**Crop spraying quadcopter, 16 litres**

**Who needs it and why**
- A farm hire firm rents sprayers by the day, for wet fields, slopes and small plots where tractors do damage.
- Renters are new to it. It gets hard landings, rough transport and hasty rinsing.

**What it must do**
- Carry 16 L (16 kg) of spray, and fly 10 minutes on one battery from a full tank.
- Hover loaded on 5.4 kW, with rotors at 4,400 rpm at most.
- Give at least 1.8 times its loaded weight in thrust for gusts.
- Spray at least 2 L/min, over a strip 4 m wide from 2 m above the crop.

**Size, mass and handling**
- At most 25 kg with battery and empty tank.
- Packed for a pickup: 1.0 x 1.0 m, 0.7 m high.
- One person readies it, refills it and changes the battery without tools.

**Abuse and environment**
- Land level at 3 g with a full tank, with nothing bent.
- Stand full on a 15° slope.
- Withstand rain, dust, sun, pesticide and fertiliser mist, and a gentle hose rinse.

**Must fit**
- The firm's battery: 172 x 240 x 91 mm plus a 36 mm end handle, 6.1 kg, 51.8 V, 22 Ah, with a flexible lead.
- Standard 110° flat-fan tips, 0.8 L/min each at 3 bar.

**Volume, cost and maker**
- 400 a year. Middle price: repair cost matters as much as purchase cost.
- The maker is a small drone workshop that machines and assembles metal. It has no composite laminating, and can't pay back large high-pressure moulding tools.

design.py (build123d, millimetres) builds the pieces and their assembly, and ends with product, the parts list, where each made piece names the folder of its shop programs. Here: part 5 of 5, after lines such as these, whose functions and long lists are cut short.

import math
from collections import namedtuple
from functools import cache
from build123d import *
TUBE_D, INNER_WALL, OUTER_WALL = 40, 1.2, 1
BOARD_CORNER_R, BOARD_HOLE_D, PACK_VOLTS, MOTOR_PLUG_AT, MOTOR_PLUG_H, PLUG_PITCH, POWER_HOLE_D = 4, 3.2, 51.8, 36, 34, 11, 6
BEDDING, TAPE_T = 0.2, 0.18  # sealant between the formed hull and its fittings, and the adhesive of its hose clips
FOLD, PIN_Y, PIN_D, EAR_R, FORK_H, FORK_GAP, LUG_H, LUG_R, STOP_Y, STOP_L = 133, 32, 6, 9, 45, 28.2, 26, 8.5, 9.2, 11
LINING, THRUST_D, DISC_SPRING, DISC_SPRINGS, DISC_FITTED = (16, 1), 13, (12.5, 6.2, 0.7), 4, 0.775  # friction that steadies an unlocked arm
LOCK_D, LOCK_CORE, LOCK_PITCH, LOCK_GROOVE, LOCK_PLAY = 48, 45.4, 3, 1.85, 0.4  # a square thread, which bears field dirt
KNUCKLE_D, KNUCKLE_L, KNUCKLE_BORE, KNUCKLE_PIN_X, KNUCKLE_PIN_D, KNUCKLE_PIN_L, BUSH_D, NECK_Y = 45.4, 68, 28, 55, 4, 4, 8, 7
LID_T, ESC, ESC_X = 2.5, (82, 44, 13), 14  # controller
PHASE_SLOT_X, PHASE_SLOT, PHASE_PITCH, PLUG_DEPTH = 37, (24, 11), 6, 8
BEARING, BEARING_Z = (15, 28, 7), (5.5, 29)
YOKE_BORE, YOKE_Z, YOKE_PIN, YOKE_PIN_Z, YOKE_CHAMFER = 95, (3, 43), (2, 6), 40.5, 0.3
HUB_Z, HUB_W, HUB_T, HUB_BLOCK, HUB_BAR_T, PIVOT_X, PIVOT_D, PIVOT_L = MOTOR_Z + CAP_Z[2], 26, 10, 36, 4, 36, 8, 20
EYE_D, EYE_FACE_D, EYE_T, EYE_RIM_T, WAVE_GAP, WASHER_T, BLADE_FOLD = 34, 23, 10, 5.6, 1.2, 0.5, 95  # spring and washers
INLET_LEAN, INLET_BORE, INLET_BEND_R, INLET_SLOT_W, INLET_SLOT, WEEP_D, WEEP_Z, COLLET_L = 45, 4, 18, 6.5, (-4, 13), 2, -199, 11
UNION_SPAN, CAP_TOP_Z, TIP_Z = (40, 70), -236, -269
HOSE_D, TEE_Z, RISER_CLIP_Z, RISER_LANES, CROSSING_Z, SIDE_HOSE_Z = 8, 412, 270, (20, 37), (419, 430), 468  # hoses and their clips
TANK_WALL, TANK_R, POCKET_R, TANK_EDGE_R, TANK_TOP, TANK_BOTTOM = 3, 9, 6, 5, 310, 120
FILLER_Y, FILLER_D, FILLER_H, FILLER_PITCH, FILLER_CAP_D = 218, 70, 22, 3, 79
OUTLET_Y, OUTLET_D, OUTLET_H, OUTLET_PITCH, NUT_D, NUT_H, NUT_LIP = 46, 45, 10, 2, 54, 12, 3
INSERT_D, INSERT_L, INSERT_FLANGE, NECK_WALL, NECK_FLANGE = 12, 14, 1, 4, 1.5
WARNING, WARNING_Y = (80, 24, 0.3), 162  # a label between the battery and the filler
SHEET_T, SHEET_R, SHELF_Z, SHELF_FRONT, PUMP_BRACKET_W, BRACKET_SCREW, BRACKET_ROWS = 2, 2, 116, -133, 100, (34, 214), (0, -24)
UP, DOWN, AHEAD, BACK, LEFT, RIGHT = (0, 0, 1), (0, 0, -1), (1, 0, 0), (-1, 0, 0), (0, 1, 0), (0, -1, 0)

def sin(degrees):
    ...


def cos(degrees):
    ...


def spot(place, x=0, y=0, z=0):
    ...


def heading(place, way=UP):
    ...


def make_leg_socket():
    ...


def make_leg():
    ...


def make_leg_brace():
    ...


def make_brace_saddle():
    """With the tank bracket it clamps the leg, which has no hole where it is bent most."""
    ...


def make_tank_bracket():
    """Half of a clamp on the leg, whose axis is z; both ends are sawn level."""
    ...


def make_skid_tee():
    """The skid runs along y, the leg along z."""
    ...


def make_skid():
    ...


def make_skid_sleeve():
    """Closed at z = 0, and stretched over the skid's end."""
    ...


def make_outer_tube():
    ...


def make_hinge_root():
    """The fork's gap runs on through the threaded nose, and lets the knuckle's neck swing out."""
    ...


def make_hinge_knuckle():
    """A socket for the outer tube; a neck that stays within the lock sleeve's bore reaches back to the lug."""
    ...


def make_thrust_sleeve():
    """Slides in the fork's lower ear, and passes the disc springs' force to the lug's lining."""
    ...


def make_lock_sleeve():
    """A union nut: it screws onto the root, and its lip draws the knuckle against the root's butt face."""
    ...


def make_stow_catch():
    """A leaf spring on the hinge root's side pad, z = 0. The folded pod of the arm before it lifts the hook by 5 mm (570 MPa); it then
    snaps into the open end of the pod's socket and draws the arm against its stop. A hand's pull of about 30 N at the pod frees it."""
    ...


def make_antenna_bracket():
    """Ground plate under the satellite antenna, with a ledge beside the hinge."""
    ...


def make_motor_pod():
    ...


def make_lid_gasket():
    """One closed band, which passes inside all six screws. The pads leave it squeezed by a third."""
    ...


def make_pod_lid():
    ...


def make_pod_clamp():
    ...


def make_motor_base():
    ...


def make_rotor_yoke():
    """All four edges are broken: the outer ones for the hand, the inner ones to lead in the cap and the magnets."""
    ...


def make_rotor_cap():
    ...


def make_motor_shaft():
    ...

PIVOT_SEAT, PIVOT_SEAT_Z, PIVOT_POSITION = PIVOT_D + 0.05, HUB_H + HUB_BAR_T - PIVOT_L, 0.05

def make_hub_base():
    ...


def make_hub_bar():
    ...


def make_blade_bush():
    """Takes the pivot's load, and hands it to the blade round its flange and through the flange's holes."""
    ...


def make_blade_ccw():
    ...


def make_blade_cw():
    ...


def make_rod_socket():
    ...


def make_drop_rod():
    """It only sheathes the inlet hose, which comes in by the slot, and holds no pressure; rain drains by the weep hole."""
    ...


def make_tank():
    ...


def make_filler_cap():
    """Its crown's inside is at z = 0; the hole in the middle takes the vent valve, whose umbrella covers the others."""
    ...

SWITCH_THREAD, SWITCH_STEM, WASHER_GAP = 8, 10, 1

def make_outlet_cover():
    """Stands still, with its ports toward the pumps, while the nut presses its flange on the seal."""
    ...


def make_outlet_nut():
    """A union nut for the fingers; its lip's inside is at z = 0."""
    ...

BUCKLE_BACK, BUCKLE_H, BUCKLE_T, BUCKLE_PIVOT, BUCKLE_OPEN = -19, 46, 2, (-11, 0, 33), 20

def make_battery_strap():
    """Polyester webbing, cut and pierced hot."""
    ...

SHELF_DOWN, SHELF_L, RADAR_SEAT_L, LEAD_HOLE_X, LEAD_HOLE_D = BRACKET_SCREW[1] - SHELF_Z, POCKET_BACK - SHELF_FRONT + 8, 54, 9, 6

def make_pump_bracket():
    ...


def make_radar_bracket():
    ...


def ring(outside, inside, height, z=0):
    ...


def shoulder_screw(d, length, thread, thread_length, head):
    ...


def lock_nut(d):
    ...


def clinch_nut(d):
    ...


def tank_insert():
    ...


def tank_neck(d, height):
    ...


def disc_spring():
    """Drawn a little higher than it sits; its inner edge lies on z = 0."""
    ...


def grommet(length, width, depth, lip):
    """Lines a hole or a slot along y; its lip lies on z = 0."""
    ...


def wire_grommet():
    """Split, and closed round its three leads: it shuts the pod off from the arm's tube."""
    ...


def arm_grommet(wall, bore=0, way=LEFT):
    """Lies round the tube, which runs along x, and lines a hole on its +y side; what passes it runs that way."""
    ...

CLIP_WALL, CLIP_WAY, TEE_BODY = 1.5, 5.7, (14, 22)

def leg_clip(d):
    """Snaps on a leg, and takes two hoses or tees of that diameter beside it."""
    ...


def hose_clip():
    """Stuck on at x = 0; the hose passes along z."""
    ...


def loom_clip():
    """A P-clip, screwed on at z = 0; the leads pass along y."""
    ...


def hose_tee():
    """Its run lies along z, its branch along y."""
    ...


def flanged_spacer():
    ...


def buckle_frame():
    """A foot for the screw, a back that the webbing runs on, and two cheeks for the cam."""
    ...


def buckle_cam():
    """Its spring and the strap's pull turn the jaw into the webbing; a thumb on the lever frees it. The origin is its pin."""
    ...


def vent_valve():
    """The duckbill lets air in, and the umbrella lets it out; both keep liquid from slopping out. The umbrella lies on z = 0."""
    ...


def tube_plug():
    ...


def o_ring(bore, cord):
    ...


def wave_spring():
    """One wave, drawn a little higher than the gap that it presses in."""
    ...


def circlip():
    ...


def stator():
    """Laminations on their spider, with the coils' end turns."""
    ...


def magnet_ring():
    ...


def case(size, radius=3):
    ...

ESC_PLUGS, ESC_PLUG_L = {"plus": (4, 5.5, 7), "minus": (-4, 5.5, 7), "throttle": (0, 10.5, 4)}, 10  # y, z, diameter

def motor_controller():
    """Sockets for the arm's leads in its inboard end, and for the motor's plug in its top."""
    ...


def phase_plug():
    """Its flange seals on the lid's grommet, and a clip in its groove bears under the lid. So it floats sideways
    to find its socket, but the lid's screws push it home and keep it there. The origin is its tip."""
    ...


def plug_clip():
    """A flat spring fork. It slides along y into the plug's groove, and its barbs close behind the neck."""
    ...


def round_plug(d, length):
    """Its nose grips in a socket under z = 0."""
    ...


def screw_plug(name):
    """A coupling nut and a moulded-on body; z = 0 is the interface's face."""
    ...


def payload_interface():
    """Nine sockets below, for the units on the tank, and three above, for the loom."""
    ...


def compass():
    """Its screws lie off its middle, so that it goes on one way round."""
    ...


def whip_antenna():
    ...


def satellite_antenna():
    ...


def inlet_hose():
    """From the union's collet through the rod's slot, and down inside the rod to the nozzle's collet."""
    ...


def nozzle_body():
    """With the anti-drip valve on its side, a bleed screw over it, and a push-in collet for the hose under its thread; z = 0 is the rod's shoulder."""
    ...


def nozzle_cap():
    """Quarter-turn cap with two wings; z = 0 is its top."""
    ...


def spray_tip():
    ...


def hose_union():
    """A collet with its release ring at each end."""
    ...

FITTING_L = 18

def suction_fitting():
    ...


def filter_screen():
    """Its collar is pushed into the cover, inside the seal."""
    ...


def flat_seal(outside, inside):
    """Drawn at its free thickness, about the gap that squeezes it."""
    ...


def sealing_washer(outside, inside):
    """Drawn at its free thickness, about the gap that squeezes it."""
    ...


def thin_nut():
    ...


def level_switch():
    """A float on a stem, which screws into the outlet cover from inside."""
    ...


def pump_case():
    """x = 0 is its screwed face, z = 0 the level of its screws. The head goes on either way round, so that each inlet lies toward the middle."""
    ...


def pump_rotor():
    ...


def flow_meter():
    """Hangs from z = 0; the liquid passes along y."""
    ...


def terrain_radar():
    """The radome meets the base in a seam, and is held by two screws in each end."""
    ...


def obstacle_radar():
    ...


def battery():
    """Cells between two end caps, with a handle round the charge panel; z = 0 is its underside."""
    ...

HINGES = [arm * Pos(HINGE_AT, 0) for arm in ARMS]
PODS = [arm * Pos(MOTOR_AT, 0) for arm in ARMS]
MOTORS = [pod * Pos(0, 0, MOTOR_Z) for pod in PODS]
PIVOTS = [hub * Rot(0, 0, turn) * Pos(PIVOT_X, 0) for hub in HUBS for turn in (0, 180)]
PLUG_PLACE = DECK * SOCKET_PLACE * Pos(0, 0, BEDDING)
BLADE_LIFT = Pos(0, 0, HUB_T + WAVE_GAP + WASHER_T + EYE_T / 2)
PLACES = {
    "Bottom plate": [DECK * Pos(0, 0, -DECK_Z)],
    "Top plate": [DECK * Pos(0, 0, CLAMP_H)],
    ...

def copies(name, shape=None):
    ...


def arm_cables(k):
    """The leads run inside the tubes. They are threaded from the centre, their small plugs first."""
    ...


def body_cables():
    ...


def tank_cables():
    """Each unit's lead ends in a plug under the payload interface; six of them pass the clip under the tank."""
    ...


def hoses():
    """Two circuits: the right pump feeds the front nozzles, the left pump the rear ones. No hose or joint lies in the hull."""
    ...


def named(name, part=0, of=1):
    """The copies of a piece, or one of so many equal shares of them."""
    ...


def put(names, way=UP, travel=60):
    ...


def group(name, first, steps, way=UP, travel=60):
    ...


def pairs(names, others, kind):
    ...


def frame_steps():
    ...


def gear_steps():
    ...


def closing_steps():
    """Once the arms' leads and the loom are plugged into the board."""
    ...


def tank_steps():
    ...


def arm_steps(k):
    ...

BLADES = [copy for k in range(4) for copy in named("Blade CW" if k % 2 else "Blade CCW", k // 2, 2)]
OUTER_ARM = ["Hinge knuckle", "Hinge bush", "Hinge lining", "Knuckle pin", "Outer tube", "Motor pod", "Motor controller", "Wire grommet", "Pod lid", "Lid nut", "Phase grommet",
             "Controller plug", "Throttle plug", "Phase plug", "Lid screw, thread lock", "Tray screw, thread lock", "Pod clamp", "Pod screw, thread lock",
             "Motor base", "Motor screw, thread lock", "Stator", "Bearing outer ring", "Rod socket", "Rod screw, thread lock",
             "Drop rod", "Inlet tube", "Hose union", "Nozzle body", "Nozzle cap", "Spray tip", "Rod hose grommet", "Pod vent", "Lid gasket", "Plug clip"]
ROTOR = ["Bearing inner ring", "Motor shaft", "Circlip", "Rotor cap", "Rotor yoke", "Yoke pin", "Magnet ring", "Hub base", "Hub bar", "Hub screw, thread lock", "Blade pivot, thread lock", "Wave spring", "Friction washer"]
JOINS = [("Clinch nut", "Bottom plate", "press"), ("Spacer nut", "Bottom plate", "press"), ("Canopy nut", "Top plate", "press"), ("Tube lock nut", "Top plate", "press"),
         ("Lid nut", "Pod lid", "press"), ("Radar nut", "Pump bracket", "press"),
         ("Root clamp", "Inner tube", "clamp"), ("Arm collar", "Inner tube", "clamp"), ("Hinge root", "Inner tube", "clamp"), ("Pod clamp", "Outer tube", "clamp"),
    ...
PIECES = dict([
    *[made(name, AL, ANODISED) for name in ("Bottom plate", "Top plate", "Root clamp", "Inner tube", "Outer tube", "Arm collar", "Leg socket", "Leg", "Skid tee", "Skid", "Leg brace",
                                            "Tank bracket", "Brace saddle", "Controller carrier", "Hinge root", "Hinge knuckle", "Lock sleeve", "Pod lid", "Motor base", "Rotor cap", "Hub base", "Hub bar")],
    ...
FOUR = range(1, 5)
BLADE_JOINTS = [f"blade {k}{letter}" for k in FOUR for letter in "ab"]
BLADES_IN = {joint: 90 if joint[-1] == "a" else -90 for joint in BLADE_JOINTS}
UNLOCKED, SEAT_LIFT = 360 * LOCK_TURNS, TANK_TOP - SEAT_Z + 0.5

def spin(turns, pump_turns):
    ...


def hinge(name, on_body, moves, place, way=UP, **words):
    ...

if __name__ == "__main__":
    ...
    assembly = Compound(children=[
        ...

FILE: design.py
        *copies("Leg socket", make_leg_socket()),  # Leg socket
        *copies("Socket screw, thread lock"),  # Socket screw, thread lock
        *copies("Leg", make_leg()),  # Leg
        *copies("Leg plug", tube_plug()),  # Leg plug
        *copies("Leg bolt"),  # Leg bolt
        *copies("Leg nut", lock_nut(4)),  # Leg nut
        *copies("Skid tee", make_skid_tee()),  # Skid tee
        *copies("Skid set screw, thread lock", ring(5, 0, 6, -6)),  # Skid set screw, thread lock
        *copies("Skid", make_skid()),  # Skid
        *copies("Skid sleeve", make_skid_sleeve()),  # Skid sleeve
        *copies("Brace saddle", make_brace_saddle()),  # Brace saddle
        *copies("Leg brace", make_leg_brace()),  # Leg brace
        *copies("Payload interface", payload_interface()),  # Payload interface
        *copies("Feed plug", screw_plug("Feed plug")),  # Feed plug
        *copies("Link plug", screw_plug("Link plug")),  # Link plug
        *copies("Pump lead plug", screw_plug("Pump lead plug")),  # Pump lead plug
        *copies("Sensor plug", screw_plug("Sensor plug")),  # Sensor plug
        *copies("Meter plug", screw_plug("Meter plug")),  # Meter plug
        *copies("Switch plug", screw_plug("Switch plug")),  # Switch plug
        *copies("Loom clip", loom_clip()),  # Loom clip
        *copies("Riser clip", leg_clip(HOSE_D)),  # Riser clip
        *copies("Tee clip", leg_clip(TEE_BODY[0])),  # Tee clip
        *copies("Hose tee", hose_tee()),  # Hose tee
        *copies("Hose clip", hose_clip()),  # Hose clip
        *copies("Brace bolt, thread lock"),  # Brace bolt, thread lock
        *copies("Saddle screw, thread lock"),  # Saddle screw, thread lock
        *copies("Tank bracket", make_tank_bracket()),  # Tank bracket
        *copies("Tank bolt"),  # Tank bolt
        *copies("Tank", make_tank()),  # Tank
        *copies("Tank insert", tank_insert()),  # Tank insert
        *copies("Filler warning", case(WARNING)),  # Filler warning
        *copies("Filler neck", tank_neck(FILLER_D, FILLER_H)),  # Filler neck
        *copies("Outlet neck", tank_neck(OUTLET_D, OUTLET_H)),  # Outlet neck
        *copies("Filler seal", flat_seal(FILLER_D, FILLER_D - 2 * NECK_WALL)),  # Filler seal
        *copies("Filler cap", make_filler_cap()),  # Filler cap
        *copies("Vent valve", vent_valve()),  # Vent valve
        *copies("Outlet cover", make_outlet_cover()),  # Outlet cover
        *copies("Outlet nut", make_outlet_nut()),  # Outlet nut
        *copies("Outlet seal", flat_seal(42, 33)),  # Outlet seal
        *copies("Filter screen", filter_screen()),  # Filter screen
        *copies("Switch seal", sealing_washer(14, SWITCH_THREAD)),  # Switch seal
        *copies("Level switch", level_switch()),  # Level switch
        *copies("Switch nut", thin_nut()),  # Switch nut
        *copies("Suction fitting", suction_fitting()),  # Suction fitting
        *copies("Pump bracket", make_pump_bracket()),  # Pump bracket
        *copies("Lead grommet", grommet(LEAD_HOLE_D, LEAD_HOLE_D, SHEET_T + 1, 1.5)),  # Lead grommet
        *copies("Radar bracket", make_radar_bracket()),  # Radar bracket
        *copies("Bracket screw"),  # Bracket screw
        *copies("Pump", pump_case()),  # Pump
        *copies("Pump rotor", pump_rotor()),  # Pump rotor
        *copies("Terrain radar", terrain_radar()),  # Terrain radar
        *copies("Compass", compass()),  # Compass
        *copies("Obstacle radar", obstacle_radar()),  # Obstacle radar
        *copies("Radar nut", clinch_nut(4)),  # Radar nut
        *copies("Unit screw"),  # Unit screw
        *copies("Flow meter", flow_meter()),  # Flow meter
        *copies("Battery", battery()),  # Battery
        *copies("Battery button", ring(15, 0, 1)),  # Battery button
        *copies("Charge lamp", case((4, 12, 0.6), 1.5)),  # Charge lamp
        *copies("Battery strap", make_battery_strap()),  # Battery strap
        *copies("Strap bush", flanged_spacer()),  # Strap bush
        *copies("Strap buckle", buckle_frame()),  # Strap buckle
        *copies("Buckle cam", buckle_cam()),  # Buckle cam
        *copies("Strap button"),  # Strap button
        *copies("Hinge root", make_hinge_root()),  # Hinge root
        *copies("Pinch screw, thread lock"),  # Pinch screw, thread lock
        *copies("Stow catch", make_stow_catch()),  # Stow catch
        *copies("Catch screw, thread lock"),  # Catch screw, thread lock
        *copies("Antenna bracket", make_antenna_bracket()),  # Antenna bracket
        *copies("Locating screw, thread lock"),  # Locating screw, thread lock
        *copies("Rear locating screw, thread lock"),  # Rear locating screw, thread lock
        *copies("Satellite antenna", satellite_antenna()),  # Satellite antenna
        *copies("Blanking screw, thread lock"),  # Blanking screw, thread lock
        *copies("Whip antenna", whip_antenna()),  # Whip antenna
        *copies("Hinge pin", shoulder_screw(PIN_D - 0.03, FORK_H, 5, 8, (10, 4.5))),  # Hinge pin
        *copies("Thrust sleeve", make_thrust_sleeve()),  # Thrust sleeve
        *copies("Disc spring", disc_spring()),  # Disc spring
        *copies("Hinge nut", lock_nut(5)),  # Hinge nut
        *copies("Hinge knuckle", make_hinge_knuckle()),  # Hinge knuckle
        *copies("Hinge bush", ring(BUSH_D, PIN_D + 0.05, -10)),  # Hinge bush
        *copies("Hinge lining", ring(LINING[0], 6.4, LINING[1])),  # Hinge lining
        *copies("Knuckle pin", ring(KNUCKLE_PIN_D + 0.06, 2.4, -KNUCKLE_PIN_L)),  # Knuckle pin
        *copies("Lock sleeve", make_lock_sleeve()),  # Lock sleeve
        *copies("Sleeve ring", o_ring(TUBE_D, 1.5)),  # Sleeve ring
        *copies("Outer tube", make_outer_tube()),  # Outer tube
        *copies("Rod hose grommet", arm_grommet(OUTER_WALL, HOSE_D - 0.2, (sin(INLET_LEAN), cos(INLET_LEAN), 0))),  # Rod hose grommet
        *copies("Motor pod", make_motor_pod()),  # Motor pod
        *copies("Pod vent", ring(10, 0, BEDDING)),  # Pod vent
        *copies("Lid gasket", make_lid_gasket()),  # Lid gasket
        *copies("Motor controller", motor_controller()),  # Motor controller
        *copies("Controller plug", round_plug(ESC_PLUGS["plus"][2], ESC_PLUG_L)),  # Controller plug
        *copies("Throttle plug", round_plug(ESC_PLUGS["throttle"][2], ESC_PLUG_L)),  # Throttle plug
        *copies("Phase plug", phase_plug()),  # Phase plug
        *copies("Plug clip", plug_clip()),  # Plug clip
        *copies("Wire grommet", wire_grommet()),  # Wire grommet
        *copies("Lid nut", clinch_nut(4)),  # Lid nut
        *copies("Tray screw, thread lock"),  # Tray screw, thread lock
        *copies("Pod lid", make_pod_lid()),  # Pod lid
        *copies("Phase grommet", grommet(*PHASE_SLOT, LID_T, 1)),  # Phase grommet
        *copies("Lid screw, thread lock"),  # Lid screw, thread lock
        *copies("Pod clamp", make_pod_clamp()),  # Pod clamp
        *copies("Pod screw, thread lock"),  # Pod screw, thread lock
        *copies("Motor base", make_motor_base()),  # Motor base
        *copies("Motor screw, thread lock"),  # Motor screw, thread lock
        *copies("Stator", stator()),  # Stator
        *copies("Bearing outer ring", ring(BEARING[1], 19.6, BEARING[2])),  # Bearing outer ring
        *copies("Bearing inner ring", ring(19.2, BEARING[0], BEARING[2])),  # Bearing inner ring
        *copies("Motor shaft", make_motor_shaft()),  # Motor shaft
        *copies("Circlip", circlip()),  # Circlip
        *copies("Rotor cap", make_rotor_cap()),  # Rotor cap
        *copies("Rotor yoke", make_rotor_yoke()),  # Rotor yoke
        *copies("Yoke pin", ring(YOKE_PIN[0] + 0.06, 1.2, -YOKE_PIN[1])),  # Yoke pin
        *copies("Magnet ring", magnet_ring()),  # Magnet ring
        *copies("Hub base", make_hub_base()),  # Hub base
        *copies("Hub bar", make_hub_bar()),  # Hub bar
        *copies("Hub screw, thread lock"),  # Hub screw, thread lock
        *copies("Blade pivot, thread lock", shoulder_screw(PIVOT_D - 0.03, PIVOT_L, 6, 6, (13, 3))),  # Blade pivot, thread lock
        *copies("Wave spring", wave_spring()),  # Wave spring
        *copies("Friction washer", ring(22, PIVOT_D + 0.2, WASHER_T)),  # Friction washer
        *copies("Blade bush", make_blade_bush()),  # Blade bush
        *copies("Blade CCW", make_blade_ccw()),  # Blade CCW
        *copies("Blade CW", make_blade_cw()),  # Blade CW
        *copies("Rod socket", make_rod_socket()),  # Rod socket
        *copies("Rod screw, thread lock"),  # Rod screw, thread lock
        *copies("Drop rod", make_drop_rod()),  # Drop rod
        *copies("Inlet tube", inlet_hose()),  # Inlet tube
        *copies("Hose union", hose_union()),  # Hose union
        *copies("Nozzle body", nozzle_body()),  # Nozzle body
        *copies("Nozzle cap", nozzle_cap()),  # Nozzle cap
        *copies("Spray tip", spray_tip()),  # Spray tip
    ])

    product = {
        "name": "Agricultural crop spraying quadcopter, 16 L",
        "yearly": 400,
        "pieces": PIECES,
        "bodies": {
            "frame": named("Bottom plate"),
            **{f"outer arm {k}": [copy for name in OUTER_ARM for copy in named(name, k - 1, 4)] for k in FOUR},
            **{f"lock {k}": [f"Lock sleeve-{k}", f"Sleeve ring-{k}"] for k in FOUR},
            **{f"rotor {k}": [copy for name in ROTOR for copy in named(name, k - 1, 4)] for k in FOUR},
            **{joint: [copy, bush] for joint, copy, bush in zip(BLADE_JOINTS, BLADES, named("Blade bush"))},
            "buckle": named("Buckle cam"),
            **{f"pump {k}": [f"Pump rotor-{k}"] for k in (1, 2)}},
        "joins": [join for a, b, kind in JOINS for join in pairs(named(a), named(b), kind)]
        + pairs(named("Cable bung") + named("Rear cable bung"), named("Inner tube"), "press") + pairs(named("Drain valve"), named("Hull") + named("Belly cover"), "press")
        + pairs(BLADES, named("Blade bush"), "overmould") + pairs(named("Riser clip") + named("Tee clip"), ["Leg-2"], "clamp"),
        "joints": [
            # The sleeve locks an arm open. Folded against its stop, its pod snaps behind the stow catch on the next arm: 13 N m, and 2 more
            # from the linings that the disc springs press, against the 8 N m that the arm's own weight gives when the aircraft lies on its side
            *[hinge(f"fold {k}", "frame", f"outer arm {k}", HINGES[k - 1] * Pos(0, PIN_Y), range=[0, FOLD], holds_by=[f"Stow catch-{k % 4 + 1}", f"Motor pod-{k}"],
                    after={f"lock {k}": UNLOCKED, **{joint: BLADES_IN[joint] for joint in BLADE_JOINTS[2 * k - 2:2 * k]}}) for k in FOUR],
            *[hinge(f"lock {k}", f"outer arm {k}", f"lock {k}", HINGES[k - 1], AHEAD, type="screw", pitch=LOCK_PITCH, range=[0, UNLOCKED], comes_out=True) for k in FOUR],
            *[hinge(f"rotor {k}", f"outer arm {k}", f"rotor {k}", MOTORS[k - 1]) for k in FOUR],
            *[hinge(joint, f"rotor {j // 2 + 1}", joint, PIVOTS[j] * BLADE_LIFT, range=[-BLADE_FOLD, BLADE_FOLD], holds_by=[f"Friction washer-{2 * j + 1}", BLADES[j]]) for j, joint in enumerate(BLADE_JOINTS)],
            hinge("buckle", "frame", "buckle", PLACES["Buckle cam"][0], RIGHT, range=[0, BUCKLE_OPEN], holds_by=["Buckle cam-1", "Strap buckle-1"]),
            *[hinge(f"pump {k}", "frame", f"pump {k}", PLACES["Pump rotor"][k - 1]) for k in (1, 2)]],
        "stops": [*[{"joint": f"fold {k}", "at": at, "between": [f"Hinge knuckle-{k}", f"Hinge root-{k}"]} for k in FOUR for at in (0, FOLD)],
                  *[{"joint": joint, "at": at, "between": [BLADES[j], f"Hub base-{j // 2 + 1}"]} for j, joint in enumerate(BLADE_JOINTS) for at in (-BLADE_FOLD, BLADE_FOLD)]],
        "drives": [*[{"joint": f"rotor {k}", "by": [f"Stator-{k}", f"Magnet ring-{k}"], "rated": 5, "peak": 7.5, "speed": 4400 * 6} for k in FOUR],
                   *[{"joint": f"pump {k}", "by": [f"Pump-{k}", f"Pump rotor-{k}"], "rated": 0.15, "peak": 0.3, "speed": 3000 * 6} for k in (1, 2)]],
        "tools": [{"on": "Tank-1", "at": [0, 30, 215], "payload_kg": 16}],
        "balances": True,
        # 51.8 V, 114 A hovering full at the estimated 5.9 kW (104 A at 5.4 kW), 165 A at rated torque, 320 A for seconds at full thrust: battery with its protection, 8 AWG leads,
        #   anti-spark plug and socket (the hard isolation), board J7-J8. The board is varnished.
        #   Board J1-J4, XT90, 41 A rated and 79 A peak each: 12 AWG through the arm, two bullet plugs, 80 A motor controller, phase plug, stator. No brakes or encoders.
        #   Board J5-J6, XT30, 1.2 A each behind a 4 A fuse: loom, payload interface on the right brace, a plugged power and pulse lead to each pump.
        #   Its plugs are screw-locked, and each rail has a kind of its own: M12 T for the two feeds, M12 A for the two pumps, M8 with four pins for
        #   12 V and CAN to the three radars and the compass, M8 with three for 5 V to the two flow meters, M5 for the level switch,
        #   and M8 B for the loom's CAN lead, over which it reports to the flight controller.
        # 12 V, 1 A, converter U1, behind a 2 A fuse of its own: J9 flight controller (with pack voltage), which feeds receiver and camera.
        # 12 V, 1 A, converter U2, behind another: J10-J11 the lamps.
        # Signals: a plugged throttle lead from the flight controller to each motor controller; coax to two RTK and four whip antennas.
        # Stop: the remote's disarm switch, and the flight controller once the aircraft tips past 60°; the motor controllers also stop when the throttle signal is lost.
        # Liquid, all 8 x 6 hose in push-in ports: outlet, then for the front and for the rear pair of nozzles a pump, flow meter, riser, tee and two hoses.
        #   A grommet grips each hose where it leaves its arm; from the union a 6 x 4 hose runs down inside the drop rod to the nozzle's collet.
        #   Each pump's speed meters its pair, 1.7 L/min at most; stopped, the anti-drip valves shut it off.
        "cables": [cable for k in range(4) for cable in arm_cables(k)] + body_cables() + tank_cables() + hoses(),

        "order": frame_steps() + gear_steps() + tank_steps() + [step for k in range(4) for step in arm_steps(k)] + closing_steps()
        # With the strap let out, the battery slides in over the seat's front corners and drops behind them; the strap is then pulled tight
        + [{"put": named("Battery") + named("Battery button") + named("Charge lamp"), "path": [[0, 0, SEAT_LIFT], [0, -330, 0]], "aside": {"Battery strap-1": [0, 0, SEAT_LIFT]}}]
        + group("plug", named("Battery plug"), put(named("Plug cap"), heading(PLUG_PLACE, DOWN)), heading(PLUG_PLACE), 14),
        "show": [{"move": spin(1, 0), "seconds": 0.8}, {"move": spin(8, 12), "seconds": 2.2, "steady": True},
                 {"move": {**BLADES_IN, **{f"lock {k}": UNLOCKED for k in FOUR}}, "seconds": 1},
                 {"move": {f"fold {k}": FOLD for k in FOUR}, "seconds": 1.5}, {"move": {f"fold {k}": 0 for k in FOUR}, "seconds": 1},
                 {"move": {**{joint: 0 for joint in BLADE_JOINTS}, **{f"lock {k}": 0 for k in FOUR}}, "seconds": 0.7}],
        # Both blade pivots must pass the bar into their seats in the base
        "tolerances": {"Hub base": {"features": [{"at": [x, 0, (HUB_T + PIVOT_SEAT_Z) / 2], "d": PIVOT_SEAT, "size": "H9", "position": PIVOT_POSITION} for x in (-PIVOT_X, PIVOT_X)]},
                       "Hub bar": {"features": [{"at": [x, 0, HUB_BAR_T / 2], "d": PIVOT_D, "size": "H7", "position": PIVOT_POSITION} for x in (-PIVOT_X, PIVOT_X)]}},
        "spec": {"grams": 21100, "volts": PACK_VOLTS, "watts": 5400, "run_hours": 0.17, "rpm": 4400, "use": "outdoor",
                 "flows": [{"of": "water", "bar": 0, "in": [0, FILLER_Y, TANK_TOP], "out": list(spot(PLACES["Suction fitting"][0], z=FITTING_L - 2)), "bore": 5},
                           {"of": "water", "bar": 3.5, "in": list(spot(PLACES["Hose union"][0], z=26)), "out": list(spot(PODS[0], z=TIP_Z + 2)), "bore": 1}]}}
